Subject: pair of compact pneumatic cylinders

Hello,

We build benchtop press and transfer stations and sell them from our catalogue to small workshops and technical colleges. We need a pair of double-acting compact pneumatic cylinders, each with an adapter for our tooling at its front. We expect to take 3,000 pairs a year. This is a middle-priced product: cost counts, but leaks and returns cost us more.

Each cylinder must push 360 N at 5 bar over a 100 mm stroke, and stand 10 bar. It moves 2.3 kg, which rides on our own guide, and must stop it at both ends from 500 mm/s. The user sets the speed by hand, separately for each direction, from 50 to 500 mm/s, and locks the setting. Our 24 V controller must know when a rod is fully in or out, and the user must be able to adjust those sensing points.

The cylinders stand side by side at 50 mm centres. With the rod in, each may be 210 mm long and 95 mm high, without hoses or tooling. The pair may weigh 2.2 kg.

They must fit these parts:
- Our frame and our front plate (up to 8 mm thick) both have four clearance holes for M6 screws on a 34 mm square.
- A threaded sleeve, M35 x 1 and 14 mm long, screws in from the front. Its mounting face is 37 mm ahead of the cylinder body. It is changed for every job.
- Our pusher screws into the rod end: M8, 13 mm deep, held with a 14 mm spanner. With the rod in, that end stands 7 mm out of the body.
- Air hoses are 6 mm outside. The ports must also take ordinary R 1/8 fittings.

One hose, at the front of the left cylinder, must leave upwards. The other three leave level, in directions chosen at installation.

Regards,
Purchasing

The designer's answer:

**1. What the load asks of the bore**

The push of 360 N at 0.5 MPa needs 720 mm² before friction.
- A 25 mm bore has 491 mm² and gives 245 N, so it fails.
- A 32 mm bore has 804 mm² and gives 402 N, which leaves 42 N for friction.
- A 40 mm bore with the same 6.5 mm nominal wall would be 53 mm wide, over the 50 mm spacing.

I take 32 mm. At 1 MPa the push is 804 N. The rod side has 603 mm², so the pull is 302 N at 0.5 MPa.

**2. Fitting 100 mm of stroke into a short body**

The adapter takes 37 mm of the 210. The plate, washers and screw heads take 8 + 2.6 + 6 mm. About 156 mm remains for the body.

A tie-rod cylinder with two ported heads of some 20 mm and a 15 mm piston comes to 155 mm. It has no slack, and its switches need clamps on the outside. I put the ports in the tube wall instead. The length is then 3.1 for the retaining ring and its lip, 10.9 for the collar, 15 for piston and bumpers, 100 of stroke and 4 for the head: 133 mm.

The tube is a 6063-T6 extrusion, 45 mm square. At 6,000 a year the die gives the rib, the switch grooves and the M3 nut rails without milling. It is bored right through, honed and anodised. Away from the ports, the thinnest pressurised side wall is 2.8 mm, where a nut rail passes the head plate's seat: 1 MPa x 16.5 / 2.8 = 6 MPa.

**3. Getting air in without cutting the seals**

An R 1/8 port needs 9 mm of depth, and the plain wall is only 6.5 mm. A rib 4.5 mm high makes it 11 mm.

A 3 mm drilling leads from each port into the bore, 1.8 mm off the port's centre toward the head. On centre, the head drilling would overlap the piston seal and the front one the collar's gasket. Reliefs on piston and collar let the air past.

**4. Closing the two ends**

The collar carries the rod seal and sits on a step behind a DIN 472 ring, so the rod seal can be replaced. At 1 MPa the push of 804 N and the stopping of the load (about 320 N, section 6) shear the 1.5 mm lip in front of the ring at 1,124 / (π x 35.7 x 1.5) = 7 MPa. A peak of twice that force gives 13 MPa.

The head needs no opening. A 3.4 mm plate with an O-ring is staked in. At 1 MPa, 855 N bear on 51 mm² of staked lip, or 17 MPa. A second ring would need another groove and lip, and so more length.

**5. Rod, piston and side load**

The M8 thread and the 14 mm flats lead to a 16 mm rod in C45, ground and hard chromed. Its spigot is flared into a 6061 piston. The 603 N pull at 1 MPa bears on 42 mm² of flare, or 14 MPa.

The bearings are close together at full stroke: 16 mm from the wear ring to the collar's front edge, with 107 mm of rod outside. A side load of 10 N at the tip puts about 67 N on the wear ring. The customer's guide must carry all side load.

**6. Stopping 2.3 kg**

The load brings ½ x 2.3 x 0.5² = 0.29 J, and the rod and piston add 0.03 J. Air cushions of some 12 mm at each end would make the body 157 mm long, which is too much.

Urethane bumpers stand 1 mm out of both piston faces. Stopping within that 1 mm takes about 320 N on average, on top of 402 N of air. This is the hardest duty in the cylinder.

**7. Setting the speed**

Throttling the supply lets a load run ahead, so the exhaust is throttled. A lip seal lets incoming air bypass the needle.

Choked air passes about 0.16 l/s of upstream volume per mm². At 500 mm/s the head side expels 0.40 l/s and needs 2.5 mm². At 50 mm/s the rod side needs 0.19 mm². The tapered needle in its 2.5 mm hole opens from 0.19 to 3.8 mm² over 4.5 mm of lift. Its M4 x 0.5 thread spreads 5 mm of travel over ten turns, and a lock nut holds the setting.

The controllers screw straight into the ports. Valves in the hoses would add joints, and hose volume between valve and piston.

**8. Pointing the hoses**

Each plastic body turns on two O-rings on a brass stem. Only the front left controller has a second elbow, which turns upwards. Fitting it to all four would add three seals and three snap joints for nothing.

The hoses push into bought cassettes with a moulded seal behind them.

**9. Sensing both ends**

A ring magnet on the piston works reed switches through the aluminium wall. Each switch is 4 mm round, slides in a groove and is clamped by an M2 screw. External limit switches would need brackets and width.

Each switch has one 2.7 mm two-core lead and lies in series with a 24 V input. The sheath is potted in, so a pull spares the solder.

**10. The adapter**

The block is C45, nickel plated, 45 mm square and 37 mm long. Aluminium would save about 0.19 kg on each, but the fine M35 x 1 thread is used at every job change and the mass budget allows steel.

A pilot centres it in the tube. Four M6 x 60 screws clamp plate and block together. They reach 12.4 mm into the tube with an 8 mm plate and 20.4 mm without one. The tube's threads are 22 mm deep, so one screw length serves both.

**Making**

- Extruded and machined: tube.
- Turned from bar: head plate, collar, piston, rod, stem, needle, seat and guide.
- Milled, turned and ground: adapter block.
- Moulded: acetal bodies, elbow and knobs; polyamide switch cases; urethane bumpers; nitrile tube seals.
- Die cast: lock nuts, at 12,000 a year.
- Etched and soldered: switch boards, then potted in their cases.
- Bought: O-rings, rod and piston seals, lip seals, magnets, wear rings, retaining rings, cassettes, screws and washers.

**Assembly and service**

1. Stake the head plate and its O-ring into the tube.
2. Join rod and piston; fit magnet, seal, wear ring and bumpers.
3. Slide in the rod, then the collar with its seals, and spring in the ring.
4. Stick on the label, then slide in and clamp the switches.
5. Build the controllers and screw them in with sealant.
6. Fit block, washers and screws, then the hoses.

For a new rod seal, take off the block and the ring. The staked head and the snapped controllers are not meant to be opened. A controller is replaced whole.

**Check against the brief**

- 360 N at 5 bar: 402 N before friction; to be tested.
- 100 mm stroke: met, from bumper contact to bumper contact.
- 10 bar: calculated stresses are low; proof and leakage to be tested. The elbow's lip stretches 6% as it snaps on (8.0 over 8.5 mm), which is its weak spot. That strain must be checked against the acetal grade's limit before release, and the barb made smaller if it is over.
- 2.3 kg from 500 mm/s: to be tested, with bumper life. Whether the urethane can take 0.72 J in 1 mm, air push included, has to be worked out first.
- 50 to 500 mm/s: to be tested. The slow end needs the needle barely off its seat. A hole 0.02 mm too wide adds 40% to that opening, so hole and needle still need close tolerances.
- Locked setting: lock nut fitted; hold under vibration to be tested. The needle's guide is held in the stem by its press fit alone, so its push-out force is to be tested too.
- Adjustable end sensing at 24 V: provided; switching points to be tested.
- 50 mm centres: met, each is 45.5 mm wide over its washers with the second elbow upright. The model shows them 45.3 mm apart and must be set to 50. Swung level, it can reach 31 mm from its port's axis and overhang the side.
- 210 mm long: met, 187 mm, or 200 mm with the rear controller's socket turned straight back.
- 95 mm high: met, about 82 mm with the elbow up.
- 2.2 kg: 1.95 kg by estimate, 2.1 kg at most; to be weighed.
- M6 patterns (34 mm), plate (8 mm), sleeve (M35 x 1, 14 mm of thread, face at 37 mm), rod end (M8, 13 mm deep, 14 mm flats, 7 mm out), hoses (6 mm) and R 1/8 ports (threaded to 7.6 mm deep): met.
- One hose up: met. Three level: open, as a level hose cannot point straight at the neighbouring controller. The buyer must say whether that direction is needed.
- 3,000 pairs a year: processes chosen for it.
- Middle price: not costed.

design.py (build123d, millimetres) builds the pieces and their assembly, and ends with product, the parts list, where each made piece names the folder of its shop programs. Its other words: bodies: what moves as one, the first standing still; joins: how the copies of a body hold; joints: a tree, each at 0 in the pose drawn; after: joints that move first; holds_by: the pair that keeps a setting, or hand, or load; stops: copies that meet at the end of a range; cables: drawn only; order: each copy with the way it comes from, and how far; show: about six seconds of the product at work; yearly: how many are made in a year; spec: the ratings, loads, sizes and flows of such a product; drives: what moves each axis; tools: tool points with their payload; tolerances: datums, sizes and fits that matter, by piece. Part 1 of 2:

FILE: design.py
"""Two compact air cylinders, 32 bore x 100 stroke, each with an adapter block, two speed controllers and two switches."""

import math

from build123d import *


PRESS, PLASTIC_PRESS = 0.04, 0.1  # interference of a press fit in metal and in plastic, on the shaft
EDGE = 0.3  # lead-in and edge break
SEAL_LEAD = 0.6  # length and widening of a lead-in that a small O-ring passes

# Tube. Its z runs along the rod, from 0 at the rod face; depths count from that face toward the head; the rib is at +y.
BORE = 32
STROKE = 100
BODY = 45
LENGTH = STROKE + 33
CORNER_D = 60
RIB_W, RIB_H = 14, 4.5
GROOVE_X, GROOVE_Y, GROOVE_D, GROOVE_MOUTH = 10.25, 20.3, 4.2, 3.4  # takes a 4 mm round auto switch
RECESS_X, RECESS_FLOOR, RECESS_KNEE, RECESS_MOUTH = 19.5, 12, 12.6, 14.3  # the floor's distance from the middle, then half widths
FIN_ROOT, FIN_TIP, RAIL_MOUTH = 4.2, 3.9, 2.1  # half widths
RAIL_SLOT_W, RAIL_SLOT_H, RAIL_LIP, RAIL_R = 5.9, 2.1, 1.1, 0.2  # takes an M3 square nut DIN 562, 5.5 x 1.8
PROFILE_R = 0.4
HOLE_PITCH = 34
MOUNT_D, MOUNT_PITCH, MOUNT_RUNOUT = 6, 1, 3
MOUNT_DEPTHS = (22, 13.5)  # M6 in the rod face and the head face; the block's screws can be run right down
PLATE_SEAT_D, PLATE_SEAT = 33, 4  # the bore runs right through, and the head plate shuts it
STAKE_D, STAKE_W, STAKE_DEPTH = 35.6, 1, 0.9  # a ring punch drives this metal over the plate's chamfer
CLIP_BORE, CLIP_GROOVE_D, CLIP_GROOVE_W, CLIP_LIP = 34, 35.7, 1.6, 1.5  # DIN 472 groove
BORE_LEAD_D, BORE_LEAD = 33.2, 1.3  # lead-in, wider than the free piston seal
PORT_D, PORT_PITCH, PORT_DRILL, PORT_THREAD, PORT_DEPTH = 9.73, 0.907, 8.6, 7.6, 9
PORT_SINK_D = 11.3  # the full thread begins 0.8 under the face
PORT_DEPTHS = (10.5, LENGTH - 7.5)
FEED_D, FEED_OFFSET = 3, 1.8  # from each port into the bore, beyond the piston seal's reach
RIB_TOP = BODY / 2 + RIB_H
BORE_DEPTH = LENGTH - PLATE_SEAT

# Head plate, from 0 at the face that the piston meets
PLATE_T, PLATE_PLAY, PLATE_CHAMFER = 3.4, 0.06, 0.5
PLATE_ORING, PLATE_ROOT, PLATE_GROOVE_AT, PLATE_GROOVE_W = (31, 1), 31.4, 1.5, 1.4

# Retaining ring DIN 472 34 x 1.5
CLIP_T, CLIP_LUG, CLIP_W, CLIP_HOLE, CLIP_GAP = 1.5, 5.4, 3.3, 2.5, 6.8

# Collar, from 0 at the face that bears on the ring
COLLAR_AT = CLIP_LIP + CLIP_GROOVE_W
COLLAR_L, COLLAR_FLANGE, COLLAR_PLAY = 10.9, 3, 0.1
COLLAR_NOSE_D, COLLAR_NOSE = 21, 2.8
COLLAR_RELIEF_D, COLLAR_RELIEF = 30, 3.5  # lets the rod port's air past
GASKET, GASKET_ROOT, GASKET_AT, GASKET_W = (29, 1.5), 29.6, 4.5, 2  # O-ring, bore x cord
ROD_SEAL_D, ROD_SEAL_L, ROD_SEAL_AT, ROD_SEAL_W = 22, 3, 1.2, 3.4
STEP_DEPTH = COLLAR_AT + COLLAR_FLANGE

# Piston, from 0 at its head side; grooves are (root diameter, from, to)
PISTON_D, PISTON_L = BORE - 0.8, 13
PISTON_RELIEF_D, PISTON_RELIEF = 29, 1.8  # lets the head port's air past
SEAL_GROOVE, MAGNET_GROOVE, WEAR_GROOVE = (25.4, 3, 5.4), (22, 6.5, 9.5), (29, 10.3, 12.3)
MAGNET_D, WEAR_PLAY, SPLIT = 31, 0.08, 0.8
BUMPER_D, BUMPER_BORE, BUMPER_T, BUMPER_SUNK = 22, 17, 3, 2
BUMPER_BEAD_D, BUMPER_BEAD, BUMPER_VENT = 22.8, 1, (1.5, 0.4)
PISTON_AT = BORE_DEPTH - (BUMPER_T - BUMPER_SUNK)

# Rod, from 0 at its shoulder in the piston
ROD_D, ROD_PLAY, ROD_OUT = 16, 0.08, 7  # the play leaves room for the chrome
ROD_FLATS, ROD_FLATS_L, ROD_LEAD = 14, 6, 1.5
ROD_THREAD, ROD_PITCH, ROD_THREAD_DEPTH, ROD_DRILL, ROD_DRILLED = 8, 1.25, 13, 6.8, 17  # M8 for the load
SPIGOT_D, SPIGOT_L, FLARE_D, FLARE_L = 10, 6, 12.4, 1.2
SHOULDER = BUMPER_SUNK + SPIGOT_L
ROD_L = PISTON_AT - SHOULDER + ROD_OUT

# Adapter block, from 0 at the face on the tube
BLOCK, BLOCK_L, BLOCK_HOLE = 45, 37, 6.6
BLOCK_THREAD, BLOCK_PITCH, BLOCK_THREAD_L = 35, 1, 14  # M35 x 1
BLOCK_RELIEF_D, BLOCK_RELIEF = 35.4, 2
BLOCK_BORE = BLOCK_THREAD - BLOCK_PITCH
PILOT_D, PILOT_L = CLIP_BORE - 0.08, 1.3  # centres the block in the tube's mouth, short of the retaining ring
PILOT_BORE, PILOT_WEB = 30, 3
SCREW_L, SCREW_HEAD_D, SCREW_HEAD_H, SCREW_KEY, SCREW_KNURLS = 60, 10, 6, 5, 36  # ISO 4762 M6
SCREW_PROUD = 11  # the screws stand slack; in use they clamp a plate of up to 8 and the block to the tube
WASHER, SPRING_WASHER = (6.4, 11.5, 1), (6.1, 11.1, 1.6)  # bore, outside, thickness

# Speed controller. Heights count from the top of the rib.
HEX, HEX_CORNERS, HEX_FROM, HEX_TO = 12, 13.6, 15.7, 18.5
STEM_THREAD, STEM_GAUGE, PIPE_TAPER = 6.5, 4, 1 / 16  # R 1/8 to ISO 7-1: useful thread and gauge length
STEM_IN = 6.2  # made up with sealant, a turn and a half past hand tight; there is room for two turns more
STEM_RELIEF_D, STEM_RELIEF = 8.6, 1.2  # for the threading tool
STEM_END_D, LIP_D, LIP_T = 8.3, 6.2, 0.5  # the end is rolled in under the seat and takes the needle's thrust
BEAD_D, BEAD_L, BEAD_LEAD = 11.1, 0.8, 0.5  # the body snaps over it and turns between it and the hexagon
JOURNALS, WAIST, SWIVEL_PLAY = (10.5, 11.3), (9, 5.2, 12.4), 0.1  # lower and upper
STEM_ORINGS, STEM_ROOTS, STEM_GROOVES, STEM_GROOVE_W = ((8.5, 1.2), (9.5, 1.2)), (8.8, 9.6), (3.8, 14), 1.6
CHAMBER_D, CHAMBER_TO, NEEDLE_BORE, CROSS_D, CROSS_AT = 6.5, 7.8, 5, 2.5, 6.5
PLUG_D, SEAT_PLUG, GUIDE_PLUG = 7, 2, 3  # the seat and the guide are pressed into these
GUIDE_D, GUIDE_T = 11, 1
SEAT_L, SEAT_D, SEAT_HOLE, SEAT_BORE, SEAT_BORE_L = 9, 5.1, 2.5, 3.4, 4.4
SEAT_WINDOW_D, SEAT_WINDOW_AT, CHECK_GROOVE = 2, 3.3, (4.1, 5.7, 8)
CHECK_L, CHECK_HUB_D, CHECK_HEEL_D, CHECK_SKIRT_D, CHECK_SKIRT_T = 2, 4.8, 5.3, 6.8, 0.3
NEEDLE_D, NEEDLE_PITCH, NEEDLE_TRAVEL = 4, 0.5, 5  # M4 x 0.5, ten turns
NEEDLE_OPEN = NEEDLE_TRAVEL / 2
TIP_L, TIP_D, TIP_ROOT, SHANK_D = 4.5, 1.2, 2.45, 3.4
LAND_D, LAND_L, NEEDLE_ORING, NEEDLE_ROOT, NEEDLE_GROOVE_W = 4.9, 2.9, (3.3, 1), 3.4, 1.3
NEEDLE_RELIEF_D, NEEDLE_RELIEF, KNURL_D, KNURL_L = 3.3, 1.2, 3, 3
NUT_D, NUT_H, NUT_RECESS_D, NUT_RECESS, NUT_TEETH, NUT_TOOTH = 11, 3.1, 9, 0.7, 28, 0.25
KNOB_D, KNOB_H, KNOB_AT, KNOB_FLUTES, KNOB_FLUTE_D = 8.2, 4.2, 24.9, 14, 0.8
KNOB_DISH_D, KNOB_DISH = 6.4, 0.15
THREAD_TO = STEM_THREAD - STEM_IN
BEAD_FROM = THREAD_TO + STEM_RELIEF
BEAD_TO = BEAD_FROM + BEAD_L
NUT_AT = HEX_TO + GUIDE_T
SEAT_AT = LIP_T - STEM_IN
NEEDLE_AT = SEAT_AT + SEAT_L + NEEDLE_OPEN  # the needle's origin is the shoulder that shuts on the seat
LAND_TO = HEX_TO - GUIDE_PLUG - (NEEDLE_TRAVEL - NEEDLE_OPEN) - NEEDLE_AT
NUT_TRAVEL = KNOB_AT - (NUT_AT + NUT_H - NUT_RECESS)

# Swivel body, from the crossing of its two axes; the socket points along +x and takes 6 mm tube
SOCKET_AT, BARREL_FROM, BARREL_TO = 9.5, BEAD_TO + SWIVEL_PLAY, HEX_FROM - SWIVEL_PLAY
BARREL_D, BARREL_FOOT_D = 14.2, 13.7
PANEL_W, PANEL_FROM, PANEL_DEPTH = 5.5, 0.5, 0.2  # a sunk panel on each side
BORE_STEP = -3.8
SOCKET_D, SOCKET_REACH, AIRWAY_D = 11.6, 18.3, 4
NECK_D, NECK_REACH = 9.8, 6.7
HOSE_D, HOSE_BORE, HOSE_PLAY, HOSE_IN = 6, 4, 0.2, 11.4
CASSETTE_D, CASSETTE_L, TEETH_AT, TEETH_L = 9.2, 4.7, 3.1, 1
CASSETTE_PRESS, BARB_D, BARB_L, BARBS_AT = 0.06, 9.45, 0.8, (1.6, 3.2)  # the barbs hold it: they bed into the unfilled resin
GLAND_D, GLAND_W = 8.4, 3.2  # the tube seal's room
TUBE_SEAL_D, TUBE_SEAL_L, TUBE_SEAL_MOUTH = 8.8, 2.4, 7.6  # fills 75% of the gland round the tube
TUBE_SEAL_BEAD_D, TUBE_SEAL_BEAD, TUBE_SEAL_LAND = 5.7, 1.1, 0.4  # squeezed by 22%
BUTTON_D, BUTTON_T, BUTTON_GAP, SLEEVE_D, SLEEVE_SLIT = 11.4, 1.5, 0.6, 7.4, 1.6
DRAFT = math.tan(math.radians(1))

# Universal body and its second elbow
BOSS_D, BOSS_REACH, ELBOW_REACH, ELBOW_RISE, ELBOW_HEEL = 11.4, 8.2, 15.5, 20.5, 5
PIVOT_BORE, PIVOT_SEAT, PIVOT_SEAT_AT = 3.4, 7, 11.7
PIVOT_ORING, PIVOT_ROOT, PIVOT_GLAND_W, PIVOT_NOSE = (5.3, 1), 5.4, 1.4, 0.8  # the O-ring lies on a plain step, which is moulded without a seam
CATCH_D, CATCH_L, PIVOT_BARB_D, PIVOT_BARB_L = 8, 1.2, 8.5, 1.6  # the elbow's lip snaps over the pivot's barb; 38 N of air bear on 6.5 mm2
CATCH_GROOVE_W = 1  # behind the lip; turned in, as it is too deep to strip off a core

# Tube markers: a sleeve threaded on a cable tie, which draws it flat
MARKER_W, MARKER_T, MARKER_WALL, MARKER_ARC, MARKER_LEG = 5.2, 2.2, 0.55, 220, 2.4
TIE_W, TIE_T, TIE_LEG, TIE_HEAD, TIE_HEAD_AT = 2.5, 1, 4.8, (3.6, 5.4, 4.4), 6.2

# Auto switch, from 0 at its tip; the lead leaves toward +z and its ridge is at +y
SWITCH_D, SWITCH_L, SWITCH_RIDGE_W, SWITCH_RIDGE = 4, 22, 3.2, 1.8
SET_SCREW_D, SET_SCREW_L, SET_SCREW_AT = 2, 4, 2.2
POCKET_W, POCKET_ROOF, POCKET_FROM = 2, 1.2, 4
BOARD_L, BOARD_W, BOARD_T, PARTS_H = 16, 2.6, 0.8, 1.15
REED_AT, LAMP_AT, LAMP_D = 7, 16, 1.2
LEAD_D, CORE_D, CORE_PITCH, LEAD_MARKER_D, LEAD_MARKER_L = 2.7, 0.8, 0.9, 3.7, 20
LEAD_SEAT_D, LEAD_DROP, LEAD_IN = 2.8, 0.2, 2  # the sheath is potted in, so that a pull spares the solder
SWITCH_TIPS = (LENGTH - 8.5, 12)  # head end in the right groove, rod end in the left one
SWITCH_LIFT = math.sqrt(GROOVE_D**2 - GROOVE_MOUTH**2) / 2 - math.sqrt(SWITCH_D**2 - GROOVE_MOUTH**2) / 2  # up against the lips

LABEL_FROM, LABEL_L, LABEL_W, LABEL_T = 55, 27, 6.8, 0.1

CYLINDER_AT = ((0, 0), (-45.3, -6))
SOCKET_TURNS = (120, 261, 199, 167)
HEX_TURNS = (5, 48, 0, 55)
ELBOW_TILT, ELBOW_SWING = 7, (-106.3, 120.5)  # it swings from the adapter block to the tube
STUBS = {0: (30, 22.5, -25), 1: (44, 23, 60), 3: (30, 28, 165)}  # controller: tube length, its marker's reach and turn
WASHER_GAPS = ((4.6, 1.2), (3.4, 0.1), (9.2, 5), (9, 6.3), (8.9, 0.3), (9.2, 6.6), (8.8, 4.2), (8.6, 7))  # spring, plain: off the block

BASE = (Align.CENTER, Align.CENTER, Align.MIN)
TOP = (Align.CENTER, Align.CENTER, Align.MAX)
CORNERS = [(sx * HOLE_PITCH / 2, sy * HOLE_PITCH / 2) for sx, sy in ((1, 1), (-1, 1), (-1, -1), (1, -1))]


def half_section(points, plane=Plane.XZ):
    """A half section through (diameter, height) points, to revolve."""
    with BuildSketch(plane) as sketch:
        Polygon(*[(d / 2, z) for d, z in points], align=None)
    return sketch.sketch


def band(d0, d1, z0, z1, plane=Plane.XZ):
    """The section of a ring or a groove."""
    return half_section([(d0, z0), (d1, z0), (d1, z1), (d0, z1)], plane)


def drilled(d, depth, mouth, way):
    """The section of a blind hole with a 140 degree point, that runs from z = mouth toward way."""
    point = d / 2 * math.tan(math.radians(20))
    return [(0, mouth), (d, mouth), (d, mouth + way * depth), (0, mouth + way * (depth + point))]


def socket_bore(mouth):
    """Steps of a push-in socket: cassette, seal and tube."""
    seal, tube = mouth - CASSETTE_L, mouth - CASSETTE_L - GLAND_W
    return [(0, mouth), (CASSETTE_D + EDGE, mouth), (CASSETTE_D, mouth - EDGE), (CASSETTE_D, seal), (GLAND_D + DRAFT * GLAND_W, seal), (GLAND_D, tube),
            (HOSE_D + HOSE_PLAY + DRAFT * HOSE_IN / 2, tube), (HOSE_D + HOSE_PLAY, mouth - HOSE_IN), (0, mouth - HOSE_IN)]


ALONG_X = Plane((0, 0, 0), x_dir=(0, 1, 0), z_dir=(0, 0, -1))  # half sections about X


def tube_section():
    half = BODY / 2
    recess = [(half + 1, RECESS_MOUTH + 1), (half, RECESS_MOUTH), ((half + RECESS_X) / 2, RECESS_KNEE), (RECESS_X, RECESS_FLOOR),
              (RECESS_X, FIN_ROOT), (half, FIN_TIP), (half, RAIL_MOUTH), (half - RAIL_LIP - RAIL_SLOT_H / 2, RAIL_MOUTH)]
    with BuildSketch() as section:
        Rectangle(BODY, BODY)
        Circle(CORNER_D / 2, mode=Mode.INTERSECT)
        with Locations((0, half)):
            Rectangle(RIB_W, 2 * RIB_H)
        with PolarLocations(0, 3, start_angle=180, angular_range=270):
            Polygon(*recess, *[(x, -y) for x, y in reversed(recess)], align=None, mode=Mode.SUBTRACT)
        fillet(section.vertices(), PROFILE_R)
        with PolarLocations(half - RAIL_LIP - RAIL_SLOT_H / 2, 3, start_angle=180, angular_range=270):
            RectangleRounded(RAIL_SLOT_H, RAIL_SLOT_W, RAIL_R, mode=Mode.SUBTRACT)
        with Locations((GROOVE_X, GROOVE_Y), (-GROOVE_X, GROOVE_Y)):
            Circle(GROOVE_D / 2, mode=Mode.SUBTRACT)
            Rectangle(GROOVE_MOUTH, GROOVE_D, align=(Align.CENTER, Align.MIN), mode=Mode.SUBTRACT)
    return section.sketch


TUBE_BORE = [(CLIP_BORE + 2 * EDGE, 0), (CLIP_BORE, -EDGE), (CLIP_BORE, -STEP_DEPTH), (BORE_LEAD_D, -STEP_DEPTH), (BORE, -STEP_DEPTH - BORE_LEAD), (BORE, -BORE_DEPTH)]
HEAD_SEAT = [(PLATE_SEAT_D + 2 * EDGE, -LENGTH), (PLATE_SEAT_D, EDGE - LENGTH), (PLATE_SEAT_D, -BORE_DEPTH)]
FEED_DEPTHS = [depth + FEED_OFFSET for depth in PORT_DEPTHS]


def make_tube(staked=True):
    plate_back, lip = -BORE_DEPTH - PLATE_T, PLATE_SEAT_D - 2 * PLATE_CHAMFER
    head = [(lip, -LENGTH), (lip, plate_back), (PLATE_SEAT_D, plate_back + PLATE_CHAMFER), HEAD_SEAT[-1]] if staked else HEAD_SEAT
    with BuildPart() as tube:
        extrude(tube_section(), -LENGTH, dir=(0, 0, 1))
        revolve(half_section([(0, 0), *TUBE_BORE, *reversed(head), (0, -LENGTH)]), Axis.Z, mode=Mode.SUBTRACT)
        revolve(band(BORE, CLIP_GROOVE_D, -CLIP_LIP, -COLLAR_AT), Axis.Z, mode=Mode.SUBTRACT)
        if staked:
            revolve(half_section([(STAKE_D - 2 * STAKE_W, -LENGTH), (STAKE_D, -LENGTH), (STAKE_D, STAKE_DEPTH - LENGTH)]), Axis.Z, mode=Mode.SUBTRACT)
        for face, depth in zip((Plane.XY, Plane((0, 0, -LENGTH), z_dir=(0, 0, -1), x_dir=(1, 0, 0))), MOUNT_DEPTHS):
            tapped = revolve(half_section(drilled(MOUNT_D - MOUNT_PITCH, depth + MOUNT_RUNOUT, 0, -1)), Axis.Z, mode=Mode.PRIVATE)
            with Locations(face), Locations(*CORNERS):
                add(tapped, mode=Mode.SUBTRACT)
                CounterSinkHole(MOUNT_D / 2, MOUNT_D / 2 + EDGE, depth, 90)
        with Locations(*[Plane((0, RIB_TOP, -depth), z_dir=(0, 1, 0)) for depth in PORT_DEPTHS]):
            CounterSinkHole(PORT_D / 2, PORT_SINK_D / 2, PORT_THREAD, 90)
            Cylinder(PORT_DRILL / 2, PORT_DEPTH, align=TOP, mode=Mode.SUBTRACT)
        with Locations(*[Plane((0, RIB_TOP, -depth), z_dir=(0, 1, 0)) for depth in FEED_DEPTHS]):
            Cylinder(FEED_D / 2, RIB_TOP - BORE / 2 + 1, align=TOP, mode=Mode.SUBTRACT)
    return tube.part


PLATE_D = PLATE_SEAT_D - PLATE_PLAY
PLATE_FRONT, PLATE_BACK = [(PLATE_D - EDGE, 0), (PLATE_D, -EDGE)], [(PLATE_D - 2 * PLATE_CHAMFER, -PLATE_T), (PLATE_D, PLATE_CHAMFER - PLATE_T)]
PLATE_GROOVE = (PLATE_GROOVE_W / 2 - PLATE_GROOVE_AT, -PLATE_GROOVE_W / 2 - PLATE_GROOVE_AT)


def make_head_plate():
    with BuildPart() as plate:
        revolve(half_section([(0, 0), *PLATE_FRONT, *reversed(PLATE_BACK), (0, -PLATE_T)]), Axis.Z)
        revolve(band(PLATE_ROOT, PLATE_SEAT_D, *PLATE_GROOVE), Axis.Z, mode=Mode.SUBTRACT)
    return plate.part


def make_retaining_ring():
    outer = CLIP_GROOVE_D / 2
    reach, across = outer - CLIP_LUG + CLIP_HOLE, CLIP_GAP / 2 + CLIP_HOLE
    turn = math.asin(across / reach)
    with BuildPart() as ring:
        with BuildSketch() as flat:
            Circle(outer + CLIP_W)
            with Locations((0, -0.2 * CLIP_W)):
                Circle(outer - 0.8 * CLIP_W, mode=Mode.SUBTRACT)  # the ring thins toward its lugs
            with Locations(Rot(0, 0, math.degrees(turn))), Locations((-CLIP_GAP / 4, -outer)):
                Rectangle(2 * CLIP_HOLE + CLIP_GAP / 2, 2 * CLIP_LUG)
            mirror(about=Plane.YZ)
            Circle(outer, mode=Mode.INTERSECT)
            Rectangle(CLIP_GAP, 2 * outer, align=(Align.CENTER, Align.MAX), mode=Mode.SUBTRACT)
            fillet(flat.vertices(), 0.2 * CLIP_W)
            with Locations(*[(side * across, -reach * math.cos(turn)) for side in (-1, 1)]):
                Circle(CLIP_HOLE / 2, mode=Mode.SUBTRACT)  # for the pliers
        extrude(amount=CLIP_T)
    return ring.part


def make_collar():
    flange, body, land = CLIP_BORE - COLLAR_PLAY, BORE - COLLAR_PLAY, COLLAR_RELIEF - COLLAR_L
    with BuildPart() as collar:
        revolve(half_section([
            (ROD_D + 2 * EDGE, COLLAR_NOSE), (COLLAR_NOSE_D - 2 * EDGE, COLLAR_NOSE), (COLLAR_NOSE_D, COLLAR_NOSE - EDGE), (COLLAR_NOSE_D, 0),
            (flange, 0), (flange, -COLLAR_FLANGE), (body, -COLLAR_FLANGE), (body, land + EDGE), (body - 2 * EDGE, land), (COLLAR_RELIEF_D, land),
            (COLLAR_RELIEF_D, EDGE - COLLAR_L), (COLLAR_RELIEF_D - 2 * EDGE, -COLLAR_L), (ROD_D + 2 * EDGE, -COLLAR_L), (ROD_D, EDGE - COLLAR_L),
            (ROD_D, COLLAR_NOSE - EDGE)]), Axis.Z)
        revolve(band(GASKET_ROOT, BORE, -GASKET_AT, -GASKET_AT - GASKET_W), Axis.Z, mode=Mode.SUBTRACT)
        revolve(band(0, ROD_SEAL_D, -ROD_SEAL_AT, -ROD_SEAL_AT - ROD_SEAL_W), Axis.Z, mode=Mode.SUBTRACT)
    return collar.part


def make_oring(size):
    bore, cord = size
    with BuildPart() as ring:
        Torus((bore + cord) / 2, cord / 2)
    return ring.part


def make_rod_seal():
    """Heel on z = 0 and lips toward -z; the lips are drawn free, spread into both faces."""
    bore, outside, length, spread = ROD_D, ROD_SEAL_D, ROD_SEAL_L, 0.3
    middle, lip = (bore + outside) / 2, (outside - bore) / 2 * 0.6
    with BuildPart() as seal:
        revolve(half_section([(bore + 0.1, 0), (outside - 0.1, 0), (outside - 0.1, -0.55 * length), (outside + 2 * spread, -length), (outside + 2 * spread - lip, -length),
                              (middle, -0.6 * length), (bore - 2 * spread + lip, -length), (bore - 2 * spread, -length), (bore + 0.1, -0.55 * length)]), Axis.Z)
    return seal.part


def make_piston_seal():
    root, foot, crown, squeeze = SEAL_GROOVE[0] / 2, 2, 1.4, 0.45
    with BuildPart() as seal:
        with BuildSketch(Plane.XZ):
            with Locations((root, 0)):
                Rectangle(foot / 2, foot, align=(Align.MIN, Align.CENTER))
            SlotCenterPoint((root + 1.7, 0), (root + crown / 2, 0), crown)
            with Locations((BORE / 2 + squeeze - crown, 0)):
                SlotOverall(2 * crown, crown)
        revolve(axis=Axis.Z)
    return seal.part


def make_split_ring(groove, outside):
    root, start, end = groove
    with BuildPart() as ring:
        revolve(band(root, outside, start + 0.05, end - 0.05), Axis.Z)
        Box(SPLIT, BORE, 2 * PISTON_L, align=(Align.CENTER, Align.MAX, Align.CENTER), mode=Mode.SUBTRACT)
    return ring.part


def make_magnet():
    return make_split_ring(MAGNET_GROOVE, MAGNET_D)


def make_wear_ring():
    return make_split_ring(WEAR_GROOVE, BORE - WEAR_PLAY)


PISTON_HEAD = [(PISTON_RELIEF_D - 2 * EDGE, 0), (PISTON_RELIEF_D, EDGE), (PISTON_RELIEF_D, PISTON_RELIEF), (PISTON_D - 2 * EDGE, PISTON_RELIEF), (PISTON_D, PISTON_RELIEF + EDGE)]
PISTON_FRONT = [(PISTON_D - 2 * EDGE, PISTON_L), (PISTON_D, PISTON_L - EDGE)]


def make_piston():
    floor = PISTON_L - BUMPER_SUNK
    with BuildPart() as piston:
        revolve(half_section([(0, 0), *PISTON_HEAD, *reversed(PISTON_FRONT), (0, PISTON_L)]), Axis.Z)
        for root, start, end in (SEAL_GROOVE, MAGNET_GROOVE, WEAR_GROOVE):
            revolve(band(root, BORE, start, end), Axis.Z, mode=Mode.SUBTRACT)
        revolve(half_section([
            (0, 0), (BUMPER_D + 2 * EDGE, 0), (BUMPER_D, EDGE), (BUMPER_D, BUMPER_SUNK), (FLARE_D, BUMPER_SUNK), (SPIGOT_D, BUMPER_SUNK + FLARE_L),
            (SPIGOT_D, SHOULDER - EDGE), (SPIGOT_D + 2 * EDGE, SHOULDER), (ROD_D, SHOULDER), (ROD_D, floor - EDGE), (ROD_D + 2 * EDGE, floor),
            (BUMPER_D, floor), (BUMPER_D, PISTON_L - EDGE), (BUMPER_D + 2 * EDGE, PISTON_L), (0, PISTON_L)]), Axis.Z, mode=Mode.SUBTRACT)
        for start in (BUMPER_SUNK - BUMPER_BEAD, floor):  # undercuts for the bumpers' beads
            revolve(band(0, BUMPER_BEAD_D, start, start + BUMPER_BEAD), Axis.Z, mode=Mode.SUBTRACT)
    return piston.part


def make_bumper():
    body, bead = BUMPER_D - 0.1, BUMPER_BEAD_D - 0.1
    with BuildPart() as bumper:
        revolve(half_section([(BUMPER_BORE, 0), (body, 0), (bead, BUMPER_BEAD / 2), (bead, BUMPER_BEAD - 0.05), (body, BUMPER_BEAD - 0.05),
                              (body - 2 * DRAFT * BUMPER_SUNK, BUMPER_T), (BUMPER_BORE + 2 * DRAFT * BUMPER_T, BUMPER_T)]), Axis.Z)
        with Locations((0, 0, BUMPER_T)), PolarLocations(BUMPER_D / 2, 4):  # vents let the air in behind the face
            Box(BUMPER_D / 2, *BUMPER_VENT, align=TOP, mode=Mode.SUBTRACT)
    return bumper.part


ROD_TIP_D = ROD_D - ROD_PLAY - 2 * ROD_LEAD * math.tan(math.radians(30))


def make_rod(flared=True):
    rod_d, spigot = ROD_D - ROD_PLAY, SPIGOT_D + PRESS
    flare = math.pi * FLARE_L * (FLARE_D**2 + FLARE_D * spigot + spigot**2) / 12
    tail = FLARE_L - SPIGOT_L - flare / (math.pi * spigot**2 / 4)  # the same metal before it is flared
    end = [(spigot, FLARE_L - SPIGOT_L), (FLARE_D, -SPIGOT_L), (0, -SPIGOT_L)] if flared else [(spigot, tail + EDGE), (spigot - 2 * EDGE, tail), (0, tail)]
    with BuildPart() as rod:
        revolve(half_section([(0, ROD_L), (ROD_TIP_D, ROD_L), (rod_d, ROD_L - ROD_LEAD), (rod_d, EDGE), (rod_d - 2 * EDGE, 0), (spigot, 0), *end]), Axis.Z)
        revolve(half_section(drilled(ROD_DRILL, ROD_DRILLED, ROD_L, -1)), Axis.Z, mode=Mode.SUBTRACT)
        with Locations((0, 0, ROD_L)):
            CounterSinkHole(ROD_THREAD / 2, ROD_THREAD / 2 + EDGE, ROD_THREAD_DEPTH, 90)
            with PolarLocations(ROD_FLATS / 2, 2):
                Box(ROD_D, ROD_D, ROD_FLATS_L, align=(Align.MIN, Align.CENTER, Align.MAX), mode=Mode.SUBTRACT)
    return rod.part


BLOCK_MOUTH = [(BLOCK_THREAD + 2 * EDGE, BLOCK_L), (BLOCK_BORE, BLOCK_L - EDGE - BLOCK_PITCH / 2)]
BLOCK_STEP = [(BLOCK_BORE, PILOT_WEB + (BLOCK_BORE - PILOT_BORE) / 2), (PILOT_BORE, PILOT_WEB)]
PILOT_OUTLINE = [(PILOT_D - 2 * EDGE, -PILOT_L), (PILOT_D, EDGE - PILOT_L), (PILOT_D, 0)]
PILOT_MOUTH = [(PILOT_BORE + 2 * EDGE, -PILOT_L), (PILOT_BORE, EDGE - PILOT_L)]
THREAD_END, THREAD_ROOT = BLOCK_L - BLOCK_THREAD_L - BLOCK_PITCH / 2, BLOCK_PITCH / 8


def thread_turn():
    """One turn of the groove of the block's 60 degree thread, which lies open to view."""
    inner = BLOCK_BORE - 0.2
    flank = (BLOCK_THREAD - inner) / 2 * math.tan(math.radians(30)) + THREAD_ROOT / 2
    with BuildPart() as turn:
        sweep(half_section([(inner, -flank), (BLOCK_THREAD, -THREAD_ROOT / 2), (BLOCK_THREAD, THREAD_ROOT / 2), (inner, flank)]),
              Edge.make_helix(BLOCK_PITCH, BLOCK_PITCH, BLOCK_THREAD / 2), is_frenet=True)
    return turn.part


def make_block():
    relief, turn = BLOCK_L - BLOCK_THREAD_L, thread_turn()
    with BuildPart() as block:
        Box(BLOCK, BLOCK, BLOCK_L, align=BASE)
        chamfer(block.edges(), EDGE)
        revolve(half_section([(0, -PILOT_L), *PILOT_OUTLINE, (0, 0)]), Axis.Z)
        revolve(half_section([(0, BLOCK_L), *BLOCK_MOUTH, *BLOCK_STEP, *reversed(PILOT_MOUTH), (0, -PILOT_L)]), Axis.Z, mode=Mode.SUBTRACT)
        revolve(band(0, BLOCK_RELIEF_D, relief - BLOCK_RELIEF, relief), Axis.Z, mode=Mode.SUBTRACT)
        for k in range(BLOCK_THREAD_L // BLOCK_PITCH + 1):
            add(turn.moved(Pos(0, 0, THREAD_END + k * BLOCK_PITCH)), mode=Mode.SUBTRACT)
        with Locations(Pos(0, 0, BLOCK_L), Rot(180, 0, 0)), Locations(*CORNERS):
            CounterSinkHole(BLOCK_HOLE / 2, BLOCK_HOLE / 2 + EDGE, BLOCK_L / 2, 90)
    return block.part


def make_screw():
    with BuildPart() as screw:
        revolve(half_section([(0, SCREW_HEAD_H), (SCREW_HEAD_D - 1.2, SCREW_HEAD_H), (SCREW_HEAD_D, SCREW_HEAD_H - 0.6), (SCREW_HEAD_D, 0), (MOUNT_D, 0),
                              (MOUNT_D, 0.6 - SCREW_L), (MOUNT_D - 1.2, -SCREW_L), (0, -SCREW_L)]), Axis.Z)
        with BuildSketch(Plane.XY.offset(SCREW_HEAD_H)):
            RegularPolygon(SCREW_KEY / 2, 6, major_radius=False)
        extrude(amount=-3.3, mode=Mode.SUBTRACT)
        revolve(half_section([(0, SCREW_HEAD_H), (1.2 * SCREW_KEY, SCREW_HEAD_H), (0, SCREW_HEAD_H - SCREW_KEY / 2)]), Axis.Z, mode=Mode.SUBTRACT)  # lead-in for the key
        with BuildSketch(), PolarLocations(SCREW_HEAD_D / 2, SCREW_KNURLS):  # straight knurl
            Polygon((-0.1, 0), (0.05, -0.42), (0.05, 0.42), align=None)
        extrude(amount=SCREW_HEAD_H - 1.4, mode=Mode.SUBTRACT)
    return screw.part


def make_washer(size=WASHER):
    bore, outside, thickness = size
    with BuildPart() as washer:
        revolve(band(bore, outside, 0, thickness), Axis.Z)
        fillet(washer.edges().filter_by(GeomType.CIRCLE).group_by(SortBy.RADIUS)[-1], thickness / 4)
    return washer.part


def make_spring_washer():
    with BuildPart() as washer:
        add(make_washer(SPRING_WASHER))
        with Locations(Location((SPRING_WASHER[0] / 2 + 0.4, 0, SPRING_WASHER[2] / 2), (30, 0, 0))):  # the slanting split; drawn pressed flat, with its ends meeting at the bore
            Box(SPRING_WASHER[1] / 2, 0.5, 4 * SPRING_WASHER[2], align=(Align.MIN, Align.CENTER, Align.CENTER), mode=Mode.SUBTRACT)
    return washer.part


PIPE_THREAD = [(PORT_D + PIPE_TAPER * (z + STEM_IN - STEM_GAUGE), z) for z in (2 * EDGE - STEM_IN, BEAD_FROM)]
SKIRT_L = LIP_T * (PLUG_D**2 - LIP_D**2) / (STEM_END_D**2 - PLUG_D**2)  # the same metal before it is rolled in
STEM_OUTLINE = [(STEM_END_D, -STEM_IN), *PIPE_THREAD, (JOURNALS[0], BEAD_FROM), (BEAD_D, BEAD_FROM + BEAD_LEAD), (BEAD_D, WAIST[2]),
                (JOURNALS[1], WAIST[2] + EDGE), (JOURNALS[1], HEX_FROM)]
STEM_RECESSES = [(STEM_RELIEF_D, THREAD_TO, BEAD_FROM), WAIST, (JOURNALS[0], BEAD_TO, WAIST[1] + EDGE),
                 *[(root, z - STEM_GROOVE_W / 2, z + STEM_GROOVE_W / 2) for root, z in zip(STEM_ROOTS, STEM_GROOVES)]]
CHAMBER_CONE = (CHAMBER_D - NEEDLE_BORE) / 2 * math.tan(math.radians(20))


def make_stem(rolled=True):
    with BuildPart() as stem:
        with BuildSketch(Plane.XY.offset(HEX_FROM)):
            RegularPolygon(HEX / 2, 6, major_radius=False)
            Circle(HEX_CORNERS / 2, mode=Mode.INTERSECT)
        extrude(amount=HEX_TO - HEX_FROM)
        revolve(half_section([(HEX + EDGE, HEX_TO), (HEX + EDGE + 4, HEX_TO - 1), (HEX + EDGE + 4, HEX_TO)]), Axis.Z, mode=Mode.SUBTRACT)
        revolve(half_section([(0, -STEM_IN), *STEM_OUTLINE, (0, HEX_FROM)]), Axis.Z)
        for root, start, end in STEM_RECESSES:
            revolve(band(root, HEX, start, end), Axis.Z, mode=Mode.SUBTRACT)
        revolve(half_section([
            (0, -STEM_IN), (PLUG_D, -STEM_IN), (PLUG_D, SEAT_AT + SEAT_PLUG), (CHAMBER_D, SEAT_AT + SEAT_PLUG), (CHAMBER_D, CHAMBER_TO),
            (NEEDLE_BORE, CHAMBER_TO + CHAMBER_CONE), (NEEDLE_BORE, HEX_TO - GUIDE_PLUG - SEAL_LEAD), (NEEDLE_BORE + SEAL_LEAD, HEX_TO - GUIDE_PLUG),
            (PLUG_D, HEX_TO - GUIDE_PLUG), (PLUG_D, HEX_TO - EDGE), (PLUG_D + 2 * EDGE, HEX_TO), (0, HEX_TO)]), Axis.Z, mode=Mode.SUBTRACT)
        revolve(band(LIP_D, PLUG_D, -STEM_IN, SEAT_AT) if rolled else band(PLUG_D, STEM_END_D, -STEM_IN - SKIRT_L, -STEM_IN), Axis.Z)
        with Locations(Plane.XZ), Locations((0, CROSS_AT)):
            Cylinder(CROSS_D / 2, HEX, mode=Mode.SUBTRACT)
    return stem.part


SEAT_OUTLINE = [(SEAT_D - 2 * EDGE, SEAT_L), (SEAT_D, SEAT_L - EDGE), (SEAT_D, SEAT_PLUG), (PLUG_D + PRESS - EDGE, SEAT_PLUG), (PLUG_D + PRESS, SEAT_PLUG - EDGE), (PLUG_D + PRESS, 0)]


def make_seat():
    with BuildPart() as seat:
        revolve(half_section([(SEAT_HOLE, 0), (SEAT_HOLE, SEAT_L), *SEAT_OUTLINE]), Axis.Z)
        revolve(half_section(drilled(SEAT_BORE, SEAT_BORE_L, 0, 1)), Axis.Z, mode=Mode.SUBTRACT)
        revolve(band(CHECK_GROOVE[0], PLUG_D, *CHECK_GROOVE[1:]), Axis.Z, mode=Mode.SUBTRACT)
        with Locations(Plane.XZ), Locations((0, SEAT_WINDOW_AT)):  # free flow enters here, behind the check seal
            Cylinder(SEAT_WINDOW_D / 2, PLUG_D, mode=Mode.SUBTRACT)
    return seat.part


def make_check_seal():
    """Meter-out: air going in folds the skirt onto the hub and finds 10 mm2; air coming out presses it on the chamber's wall."""
    bore = CHECK_GROOVE[0] - 0.2  # drawn free
    with BuildPart() as seal:
        revolve(half_section([(bore, 0), (CHECK_HEEL_D, 0), (CHECK_SKIRT_D, CHECK_SKIRT_T / 2 - CHECK_L), (CHECK_SKIRT_D - 2 * CHECK_SKIRT_T, -CHECK_L),
                              (CHECK_HUB_D, -CHECK_L / 4), (CHECK_HUB_D, -CHECK_L), (bore, -CHECK_L)]), Axis.Z)
    return seal.part


GUIDE_OUTLINE = [(PLUG_D + PRESS - EDGE, -GUIDE_PLUG), (PLUG_D + PRESS, EDGE - GUIDE_PLUG), (PLUG_D + PRESS, 0), (GUIDE_D, 0), (GUIDE_D, GUIDE_T - EDGE), (GUIDE_D - 2 * EDGE, GUIDE_T)]


def make_guide():
    with BuildPart() as guide:
        revolve(half_section([(NEEDLE_D, GUIDE_T), (NEEDLE_D, -GUIDE_PLUG), *GUIDE_OUTLINE]), Axis.Z)
    return guide.part


NEEDLE_TOP = KNOB_AT - NEEDLE_AT  # the shoulder under the knob
NEEDLE_GROOVE_AT = LAND_TO - LAND_L / 2
NEEDLE_TIP = [(TIP_D, -TIP_L), (TIP_ROOT, 0), (SHANK_D, 0), (SHANK_D, LAND_TO - LAND_L), (LAND_D - EDGE, LAND_TO - LAND_L), (LAND_D, LAND_TO - LAND_L + EDGE), (LAND_D, LAND_TO)]
NEEDLE_END = [(KNURL_D + PLASTIC_PRESS - 2 * EDGE, NEEDLE_TOP + KNURL_L), (KNURL_D + PLASTIC_PRESS, NEEDLE_TOP + KNURL_L - EDGE), (KNURL_D + PLASTIC_PRESS, NEEDLE_TOP),
              (NEEDLE_D - 2 * EDGE, NEEDLE_TOP), (NEEDLE_D, NEEDLE_TOP - EDGE), (NEEDLE_D, LAND_TO)]


def make_needle():
    with BuildPart() as needle:
        revolve(half_section([(0, -TIP_L), *NEEDLE_TIP, *reversed(NEEDLE_END), (0, NEEDLE_TOP + KNURL_L)]), Axis.Z)
        revolve(band(NEEDLE_ROOT, PLUG_D, NEEDLE_GROOVE_AT - NEEDLE_GROOVE_W / 2, NEEDLE_GROOVE_AT + NEEDLE_GROOVE_W / 2), Axis.Z, mode=Mode.SUBTRACT)
        revolve(band(NEEDLE_RELIEF_D, PLUG_D, LAND_TO, LAND_TO + NEEDLE_RELIEF), Axis.Z, mode=Mode.SUBTRACT)
    return needle.part


def make_lock_nut(hole=NEEDLE_D):
    with BuildPart() as nut:
        for z, d in ((0, NUT_D), (NUT_H, NUT_D - 2 * DRAFT * NUT_H)):
            with BuildSketch(Plane.XY.offset(z)):  # serrations for the fingers
                Polygon(*[Vector(d / 2 - NUT_TOOTH * (k % 3 == 2), 0).rotate(Axis.Z, (k // 3 + (0, 0.3, 0.65)[k % 3]) * 360 / NUT_TEETH) for k in range(3 * NUT_TEETH)], align=None)
        loft(ruled=True)
        revolve(half_section([(0, 0), (hole, 0), (hole, NUT_H - NUT_RECESS), (NUT_RECESS_D - EDGE, NUT_H - NUT_RECESS), (NUT_RECESS_D, NUT_H), (0, NUT_H)]), Axis.Z, mode=Mode.SUBTRACT)
    return nut.part


def make_knob():
    with BuildPart() as knob:
        Cone(KNOB_D / 2, KNOB_D / 2 - DRAFT * KNOB_H, KNOB_H, align=BASE)
        fillet(knob.edges().sort_by(Axis.Z)[-1], 0.5)
        with PolarLocations(KNOB_D / 2 + 0.1, KNOB_FLUTES, start_angle=180 / KNOB_FLUTES):
            Cone(KNOB_FLUTE_D / 2, KNOB_FLUTE_D / 2 + 2 * DRAFT * KNOB_H, KNOB_H, align=BASE, mode=Mode.SUBTRACT)
        Cylinder(KNURL_D / 2, KNURL_L + 0.1, align=BASE, mode=Mode.SUBTRACT)
        with Locations((0, 0, KNOB_H)):
            Cone(KNOB_DISH_D / 2 - KNOB_DISH, KNOB_DISH_D / 2, KNOB_DISH, align=TOP, mode=Mode.SUBTRACT)
    return knob.part


def barrel():
    """The outside of both bodies, with its two sunk panels."""
    low, high = BARREL_FROM - SOCKET_AT, BARREL_TO - SOCKET_AT
    top = BARREL_D - 2 * DRAFT * high
    with BuildPart() as panels:
        revolve(half_section([(BARREL_D - 2 * PANEL_DEPTH, PANEL_FROM), (2 * BARREL_D, PANEL_FROM), (2 * BARREL_D, high), (top - 2 * PANEL_DEPTH, high)]), Axis.Z)
        Box(PANEL_W, 2 * BARREL_D, 2 * BARREL_D, mode=Mode.INTERSECT)
    with BuildPart() as outside:
        revolve(half_section([(0, low), (BARREL_FOOT_D - 2 * EDGE, low), (BARREL_FOOT_D, low + EDGE), (BARREL_D, 0), (top, high - EDGE), (top - 2 * EDGE, high), (0, high)]), Axis.Z)
        add(panels.part, mode=Mode.SUBTRACT)
    return outside.part


def barrel_bore():
    """Wider from below the airway up, so that the lower O-ring passes that untouched."""
    low, high = BARREL_FROM - SOCKET_AT, BARREL_TO - SOCKET_AT
    lower, upper = (d + 2 * SWIVEL_PLAY for d in JOURNALS)
    taper = 1.2 * DRAFT * (high - BORE_STEP)
    return half_section([(0, low), (lower, low), (lower, BORE_STEP), (upper - taper / 2, BORE_STEP + 1), (upper + taper / 2, high - SEAL_LEAD), (upper + taper / 2 + SEAL_LEAD, high), (0, high)])


def make_swivel_body():
    rim = NECK_REACH + (SOCKET_D - NECK_D) / 2
    with BuildPart() as body:
        add(barrel())
        revolve(half_section([(0, 0), (NECK_D, 0), (NECK_D, NECK_REACH), (SOCKET_D, rim), (SOCKET_D, SOCKET_REACH), (0, SOCKET_REACH)], ALONG_X), Axis.X)
        revolve(barrel_bore(), Axis.Z, mode=Mode.SUBTRACT)
        revolve(half_section(socket_bore(SOCKET_REACH), ALONG_X), Axis.X, mode=Mode.SUBTRACT)
        with Locations(Plane.YZ):
            Cylinder(AIRWAY_D / 2, SOCKET_REACH, align=BASE, mode=Mode.SUBTRACT)
    return body.part


PIVOT_NECK = BOSS_REACH + CATCH_L + 2 * SWIVEL_PLAY
PIVOT_CREST, PIVOT_END = PIVOT_NECK + EDGE, PIVOT_SEAT_AT + PIVOT_GLAND_W + PIVOT_NOSE


def make_universal_body():
    neck, land = CATCH_D - 2 * SWIVEL_PLAY, PIVOT_SEAT - 2 * SWIVEL_PLAY
    with BuildPart() as body:
        add(barrel())
        revolve(half_section([(0, 0), (BOSS_D, 0), (BOSS_D, BOSS_REACH), (neck, BOSS_REACH), (neck, PIVOT_NECK), (PIVOT_BARB_D, PIVOT_NECK), (PIVOT_BARB_D, PIVOT_CREST),
                              (land, PIVOT_NECK + PIVOT_BARB_L), (land, PIVOT_SEAT_AT), (PIVOT_ROOT, PIVOT_SEAT_AT), (PIVOT_ROOT, PIVOT_END - EDGE),
                              (PIVOT_ROOT - EDGE, PIVOT_END), (0, PIVOT_END)], ALONG_X), Axis.X)
        fillet(body.edges().filter_by(GeomType.BSPLINE).filter_by(lambda edge: edge.center().X > PANEL_W / 2 + EDGE), EDGE)
        revolve(barrel_bore(), Axis.Z, mode=Mode.SUBTRACT)
        with Locations(Plane.YZ):
            Cone(PIVOT_BORE / 2 - DRAFT * PIVOT_END, PIVOT_BORE / 2, PIVOT_END, align=BASE, mode=Mode.SUBTRACT)
    return body.part


ELBOW_MOUTH, ELBOW_GLAND = BOSS_REACH + SWIVEL_PLAY - ELBOW_REACH, PIVOT_SEAT_AT + PIVOT_GLAND_W - ELBOW_REACH
CATCH_GROOVE = (PIVOT_BARB_D + 2 * SWIVEL_PLAY, ELBOW_MOUTH + CATCH_L, ELBOW_MOUTH + CATCH_L + CATCH_GROOVE_W)
NOSE_BORE = PIVOT_ROOT + 2 * SWIVEL_PLAY
ELBOW_BORE = [(0, ELBOW_MOUTH), (CATCH_D + EDGE, ELBOW_MOUTH), (CATCH_D, ELBOW_MOUTH + EDGE), (CATCH_D, CATCH_GROOVE[2]), (PIVOT_SEAT, CATCH_GROOVE[2] + CATCH_D - PIVOT_SEAT),
              (PIVOT_SEAT, ELBOW_GLAND), (NOSE_BORE, ELBOW_GLAND), (NOSE_BORE - 0.1, AIRWAY_D / 2 + EDGE / 2), (AIRWAY_D, AIRWAY_D / 2 + 1), (0, AIRWAY_D / 2 + 1)]


def make_elbow(grooved=True):
    mitre, heel = Plane((0, 0, 0), z_dir=(1, 0, 1)), Plane(Vector(1, 0, -1).normalized() * ELBOW_HEEL, z_dir=(1, 0, -1))
    with BuildPart() as riser:
        revolve(half_section([(0, -BOSS_D), (BOSS_D, -BOSS_D), (BOSS_D, BOSS_D / 2 + EDGE), (SOCKET_D, ELBOW_RISE - CASSETTE_L), (SOCKET_D, ELBOW_RISE), (0, ELBOW_RISE)]), Axis.Z)
        split(bisect_by=mitre, keep=Keep.TOP)
    with BuildPart() as elbow:
        revolve(half_section([(0, ELBOW_MOUTH), (BOSS_D - EDGE / 2, ELBOW_MOUTH), (BOSS_D, -BOSS_D / 2 - EDGE), (BOSS_D, BOSS_D), (0, BOSS_D)], ALONG_X), Axis.X)
        split(bisect_by=mitre, keep=Keep.BOTTOM)
        add(riser.part)
        split(bisect_by=heel, keep=Keep.BOTTOM)
        revolve(half_section(ELBOW_BORE, ALONG_X), Axis.X, mode=Mode.SUBTRACT)
        revolve(half_section(socket_bore(ELBOW_RISE)), Axis.Z, mode=Mode.SUBTRACT)
        Cone(AIRWAY_D / 2 - 0.2, AIRWAY_D / 2 + 0.3, ELBOW_RISE, align=BASE, mode=Mode.SUBTRACT)
        if grooved:
            revolve(band(0, *CATCH_GROOVE, ALONG_X), Axis.X, mode=Mode.SUBTRACT)
    return elbow.part


def make_cassette():
    """Guide sleeve with its toothed grip ring and a flat back for the seal, from 0 at the socket's mouth."""
    outside, lip, chamber, root, bite, back, leaf = CASSETTE_D + CASSETTE_PRESS, SLEEVE_D + 0.1, SLEEVE_D + 1, SLEEVE_D + 0.4, HOSE_D - 0.08, HOSE_D + 2 * HOSE_PLAY, 0.2
    with BuildPart() as cassette:
        revolve(half_section([(lip, 0), (outside, 0), (outside, EDGE - CASSETTE_L), (CASSETTE_D - EDGE, -CASSETTE_L), (back, -CASSETTE_L),
                              (back, 2 * leaf - CASSETTE_L), (root, 2 * leaf - CASSETTE_L), (root, -TEETH_AT), (bite, -TEETH_AT - TEETH_L),
                              (bite, leaf - TEETH_AT - TEETH_L), (root - leaf / 2, leaf - TEETH_AT), (chamber, leaf - TEETH_AT),
                              (chamber, -TEETH_AT / 2), (lip, -TEETH_AT / 2)]), Axis.Z)
        for at in BARBS_AT:
            revolve(half_section([(outside, -at), (BARB_D, -at), (outside, -at - BARB_L)]), Axis.Z)
        with Locations((0, 0, 2 * leaf - TEETH_AT)), PolarLocations(0, 4):  # slits between the teeth
            Box(root - leaf, 2 * leaf, TEETH_L + 2.5 * leaf, align=TOP, rotation=(0, 0, 45), mode=Mode.SUBTRACT)
    return cassette.part

def make_release_sleeve():
    bore, barb, nose = HOSE_D + HOSE_PLAY, -TEETH_AT / 2, 0.1 - TEETH_AT
    with BuildPart() as sleeve:
        revolve(band(bore, BUTTON_D, BUTTON_GAP, BUTTON_GAP + BUTTON_T), Axis.Z)
        fillet(sleeve.edges().filter_by(GeomType.CIRCLE).group_by(Axis.Z)[-1], 0.6)
        revolve(half_section([(bore, BUTTON_GAP), (SLEEVE_D, BUTTON_GAP), (SLEEVE_D, barb), (SLEEVE_D + 0.8, barb), (bore + 0.5, nose), (bore, nose)]), Axis.Z)
        with PolarLocations(bore / 2, 4):  # slits let its barb spring in
            Box(SLEEVE_D / 2, SLEEVE_SLIT, TEETH_AT, align=TOP, mode=Mode.SUBTRACT)
    return sleeve.part


def make_tube_seal():
    """Drawn free: its bead is squeezed between the socket's wall and the tube, and it has room to spread along the gland."""
    with BuildPart() as seal:
        revolve(half_section([(TUBE_SEAL_MOUTH, 0), (TUBE_SEAL_D, 0), (TUBE_SEAL_D, TUBE_SEAL_L), (TUBE_SEAL_MOUTH, TUBE_SEAL_L),
                              (TUBE_SEAL_BEAD_D, TUBE_SEAL_BEAD), (TUBE_SEAL_BEAD_D, TUBE_SEAL_BEAD - TUBE_SEAL_LAND)]), Axis.Z)
    return seal.part


def make_air_tube(length):
    with BuildPart() as hose:
        revolve(band(HOSE_BORE, HOSE_D, 0, length), Axis.Z)
    return hose.part


TIE_R = (HOSE_D + MARKER_T) / 2 - 0.04  # the tie draws the sleeve onto the tube


def loop_path(leg):
    """Round the air tube and straight on toward the tie's head at +x."""
    end = Vector(TIE_R, 0).rotate(Axis.Z, 180 - MARKER_ARC / 2)
    tip = end + Vector(end.Y, -end.X) * (leg / TIE_R)
    with BuildLine() as path:
        Line(tip, end)
        ThreePointArc(end, (-TIE_R, 0), (end.X, -end.Y))
        Line((end.X, -end.Y), (tip.X, -tip.Y))
    return path.wire()


def make_tube_marker():
    path = loop_path(MARKER_LEG)
    with BuildPart() as marker:
        with BuildSketch(Plane(path @ 0, x_dir=(0, 0, 1), z_dir=path % 0)):
            SlotOverall(MARKER_W, MARKER_T)
            SlotOverall(MARKER_W - 2 * MARKER_WALL, MARKER_T - 2 * MARKER_WALL, mode=Mode.SUBTRACT)
        sweep(path=path)
    return marker.part


def make_cable_tie():
    path = loop_path(TIE_LEG)
    with BuildPart() as tie:
        with Locations((TIE_HEAD_AT, 0, 0)):
            Box(*TIE_HEAD)
        fillet(tie.edges().filter_by(Axis.X), 0.9)
        with BuildSketch(Plane(path @ 0, x_dir=(0, 0, 1), z_dir=path % 0)):
            Rectangle(TIE_W, TIE_T)
        sweep(path=path)
    return tie.part


def switch_pocket():
    """Open below: the room of the board, and the seat of the lead's sheath."""
    below = (Align.CENTER, Align.MAX)
    with BuildPart() as pocket:
        with BuildSketch(Plane.XY.offset(SWITCH_L)), Locations((0, POCKET_ROOF)):
            Rectangle(POCKET_W, SWITCH_D, align=below)
        extrude(amount=POCKET_FROM - SWITCH_L)
        with BuildSketch(Plane.XY.offset(SWITCH_L)), Locations((0, -LEAD_DROP)):
            Circle(LEAD_SEAT_D / 2)
            Rectangle(LEAD_SEAT_D, SWITCH_D / 2, align=below)
        extrude(amount=-LEAD_IN)
    return pocket.part


def make_switch_case(hole=SET_SCREW_D):
    with BuildPart() as case:
        with BuildSketch():
            Circle(SWITCH_D / 2)
            Rectangle(SWITCH_RIDGE_W, SWITCH_RIDGE, align=(Align.CENTER, Align.MIN))
            with Locations((0, SWITCH_RIDGE)):
                Rectangle(SWITCH_D, SWITCH_D, align=(Align.CENTER, Align.MIN), mode=Mode.SUBTRACT)
        extrude(amount=SWITCH_L)
        add(switch_pocket(), mode=Mode.SUBTRACT)
        for at, d in ((SET_SCREW_AT, hole), (LAMP_AT, LAMP_D)):
            with Locations(Plane.XZ), Locations((0, at)):
                Cylinder(d / 2, 2 * SWITCH_D, mode=Mode.SUBTRACT)
    return case.part


def make_switch_board():
    with BuildPart() as board:
        Box(BOARD_L, BOARD_W, BOARD_T, align=(Align.MIN, Align.CENTER, Align.MIN))
    return board.part


BOARD_AT = Plane((-POCKET_W / 2, POCKET_ROOF - BOARD_W / 2, POCKET_FROM), x_dir=(0, 0, 1), z_dir=(1, 0, 0)).location  # on edge, against the pocket's wall
CORES_AT = [(BOARD_T + (CORE_D - POCKET_W) / 2, POCKET_ROOF - (BOARD_W + side * CORE_PITCH) / 2) for side in (1, -1)]


def make_potting():
    with BuildPart() as potting:
        add(switch_pocket())
        Cylinder(SWITCH_D / 2, SWITCH_L, align=BASE, mode=Mode.INTERSECT)
        with Locations(BOARD_AT):  # the resin runs in between the parts; drawn as one room round them
            Box(BOARD_L, BOARD_W, BOARD_T + PARTS_H, align=(Align.MIN, Align.CENTER, Align.MIN), mode=Mode.SUBTRACT)
        with Locations((0, -LEAD_DROP, SWITCH_L)):
            Cylinder(LEAD_D / 2, LEAD_IN, align=TOP, mode=Mode.SUBTRACT)
    return potting.part


def make_set_screw():
    with BuildPart() as screw:
        Cylinder(SET_SCREW_D / 2, SET_SCREW_L, align=TOP)
        chamfer(screw.edges().sort_by(Axis.Z)[0], 0.25)
        with BuildSketch():
            RegularPolygon(0.45, 6, major_radius=False)
        extrude(amount=-1.2, mode=Mode.SUBTRACT)
    return screw.part


def make_lead_marker():
    with BuildPart() as marker:
        revolve(band(LEAD_D, LEAD_MARKER_D, 0, LEAD_MARKER_L), Axis.Z)
    return marker.part


def make_label():
    with BuildPart() as label:
        with BuildSketch():
            Rectangle(BODY + 2 * LABEL_T, BODY + 2 * LABEL_T)
            Circle(CORNER_D / 2 + LABEL_T, mode=Mode.INTERSECT)
            with Locations((BODY / 2 - LABEL_W, BODY / 2 - LABEL_W)):
                Rectangle(BODY, BODY, align=(Align.MIN, Align.MIN), mode=Mode.INTERSECT)
            add(tube_section(), mode=Mode.SUBTRACT)
        extrude(amount=-LABEL_L)
    return label.part


# Where everything lies
CYLINDERS = [Location((x, y, BODY / 2), (90, 0, 0)) for x, y in CYLINDER_AT]
COLLARS = [c * Pos(0, 0, -COLLAR_AT) for c in CYLINDERS]
PLATES = [c * Pos(0, 0, -BORE_DEPTH) for c in CYLINDERS]
PISTONS = [c * Pos(0, 0, -PISTON_AT) for c in CYLINDERS]
BOLTS = [c * Pos(x, y, BLOCK_L) for c in CYLINDERS for x, y in CORNERS]
PORTS = [Pos(x, y + depth, BODY / 2 + RIB_TOP) for x, y in CYLINDER_AT for depth in PORT_DEPTHS]
STEMS = [p * Rot(0, 0, turn) for p, turn in zip(PORTS, HEX_TURNS)]
NEEDLES = [p * Pos(0, 0, NEEDLE_AT) for p in PORTS]
BARRELS = [p * Pos(0, 0, SOCKET_AT) * Rot(0, 0, turn) for p, turn in zip(PORTS, SOCKET_TURNS)]
UNIVERSAL = 2
PIVOT = BARRELS[UNIVERSAL] * Rot(0, 90, 0)
ELBOW = BARRELS[UNIVERSAL] * Pos(ELBOW_REACH, 0, 0) * Rot(-ELBOW_TILT, 0, 0)
MOUTHS = [ELBOW * Pos(0, 0, ELBOW_RISE) if k == UNIVERSAL else b * Pos(SOCKET_REACH, 0, 0) * Rot(0, 90, 0) for k, b in enumerate(BARRELS)]
MARKERS = [MOUTHS[k] * Pos(0, 0, reach - SOCKET_REACH) * Rot(0, 0, turn) for k, (_, reach, turn) in STUBS.items()]
SWITCHES = [c * Pos(side * GROOVE_X, GROOVE_Y + SWITCH_LIFT, -tip) * Rot(0, 90 - side * 90, 0) for c in CYLINDERS for side, tip in zip((1, -1), SWITCH_TIPS)]
SET_SCREW_TOP = SET_SCREW_L - SWITCH_LIFT - math.sqrt((GROOVE_D / 2) ** 2 - (SET_SCREW_D / 2 - 0.25) ** 2)
WASHER_LIFT, SPRING_WASHER_LIFT = ((size[0] - MOUNT_D) / 2 for size in (WASHER, SPRING_WASHER))
HANG = [-1 if y > 0 else 1 for _ in CYLINDERS for _, y in CORNERS]

if __name__ == "__main__":
    tube, ring, collar, piston, bumper, rod, block = make_tube(), make_retaining_ring(), make_collar(), make_piston(), make_bumper(), make_rod(), make_block()
    gasket, rod_seal, piston_seal, magnet, wear_ring = make_oring(GASKET), make_rod_seal(), make_piston_seal(), make_magnet(), make_wear_ring()
    screw, washer, spring_washer, label = make_screw(), make_washer(), make_spring_washer(), make_label()
    head_plate, head_gasket = make_head_plate(), make_oring(PLATE_ORING)
    stem, seat, guide, needle, nut, knob = make_stem(), make_seat(), make_guide(), make_needle(), make_lock_nut(), make_knob()
    lower_oring, upper_oring, needle_oring = make_oring(STEM_ORINGS[0]), make_oring(STEM_ORINGS[1]), make_oring(NEEDLE_ORING)
    check_seal, swivel_body = make_check_seal(), make_swivel_body()
    cassette, sleeve, tube_seal, tube_marker, tie = make_cassette(), make_release_sleeve(), make_tube_seal(), make_tube_marker(), make_cable_tie()
    case, board, potting, set_screw, lead_marker = make_switch_case(), make_switch_board(), make_potting(), make_set_screw(), make_lead_marker()
    short_tube, long_tube = make_air_tube(STUBS[0][0]), make_air_tube(STUBS[1][0])
    assembly = Compound(children=[
        *[c * tube for c in CYLINDERS],  # Tube
        *[p * head_plate for p in PLATES],  # Head plate
        *[p * Pos(0, 0, -PLATE_GROOVE_AT) * head_gasket for p in PLATES],  # Head gasket
        *[c * collar for c in COLLARS],  # Collar
        *[c * ring for c in COLLARS],  # Retaining ring
        *[c * Pos(0, 0, -GASKET_AT - GASKET_W / 2) * gasket for c in COLLARS],  # Tube gasket
        *[c * Pos(0, 0, -ROD_SEAL_AT) * rod_seal for c in COLLARS],  # Rod seal
        *[p * piston for p in PISTONS],  # Piston
        *[p * Pos(0, 0, SHOULDER) * rod for p in PISTONS],  # Rod
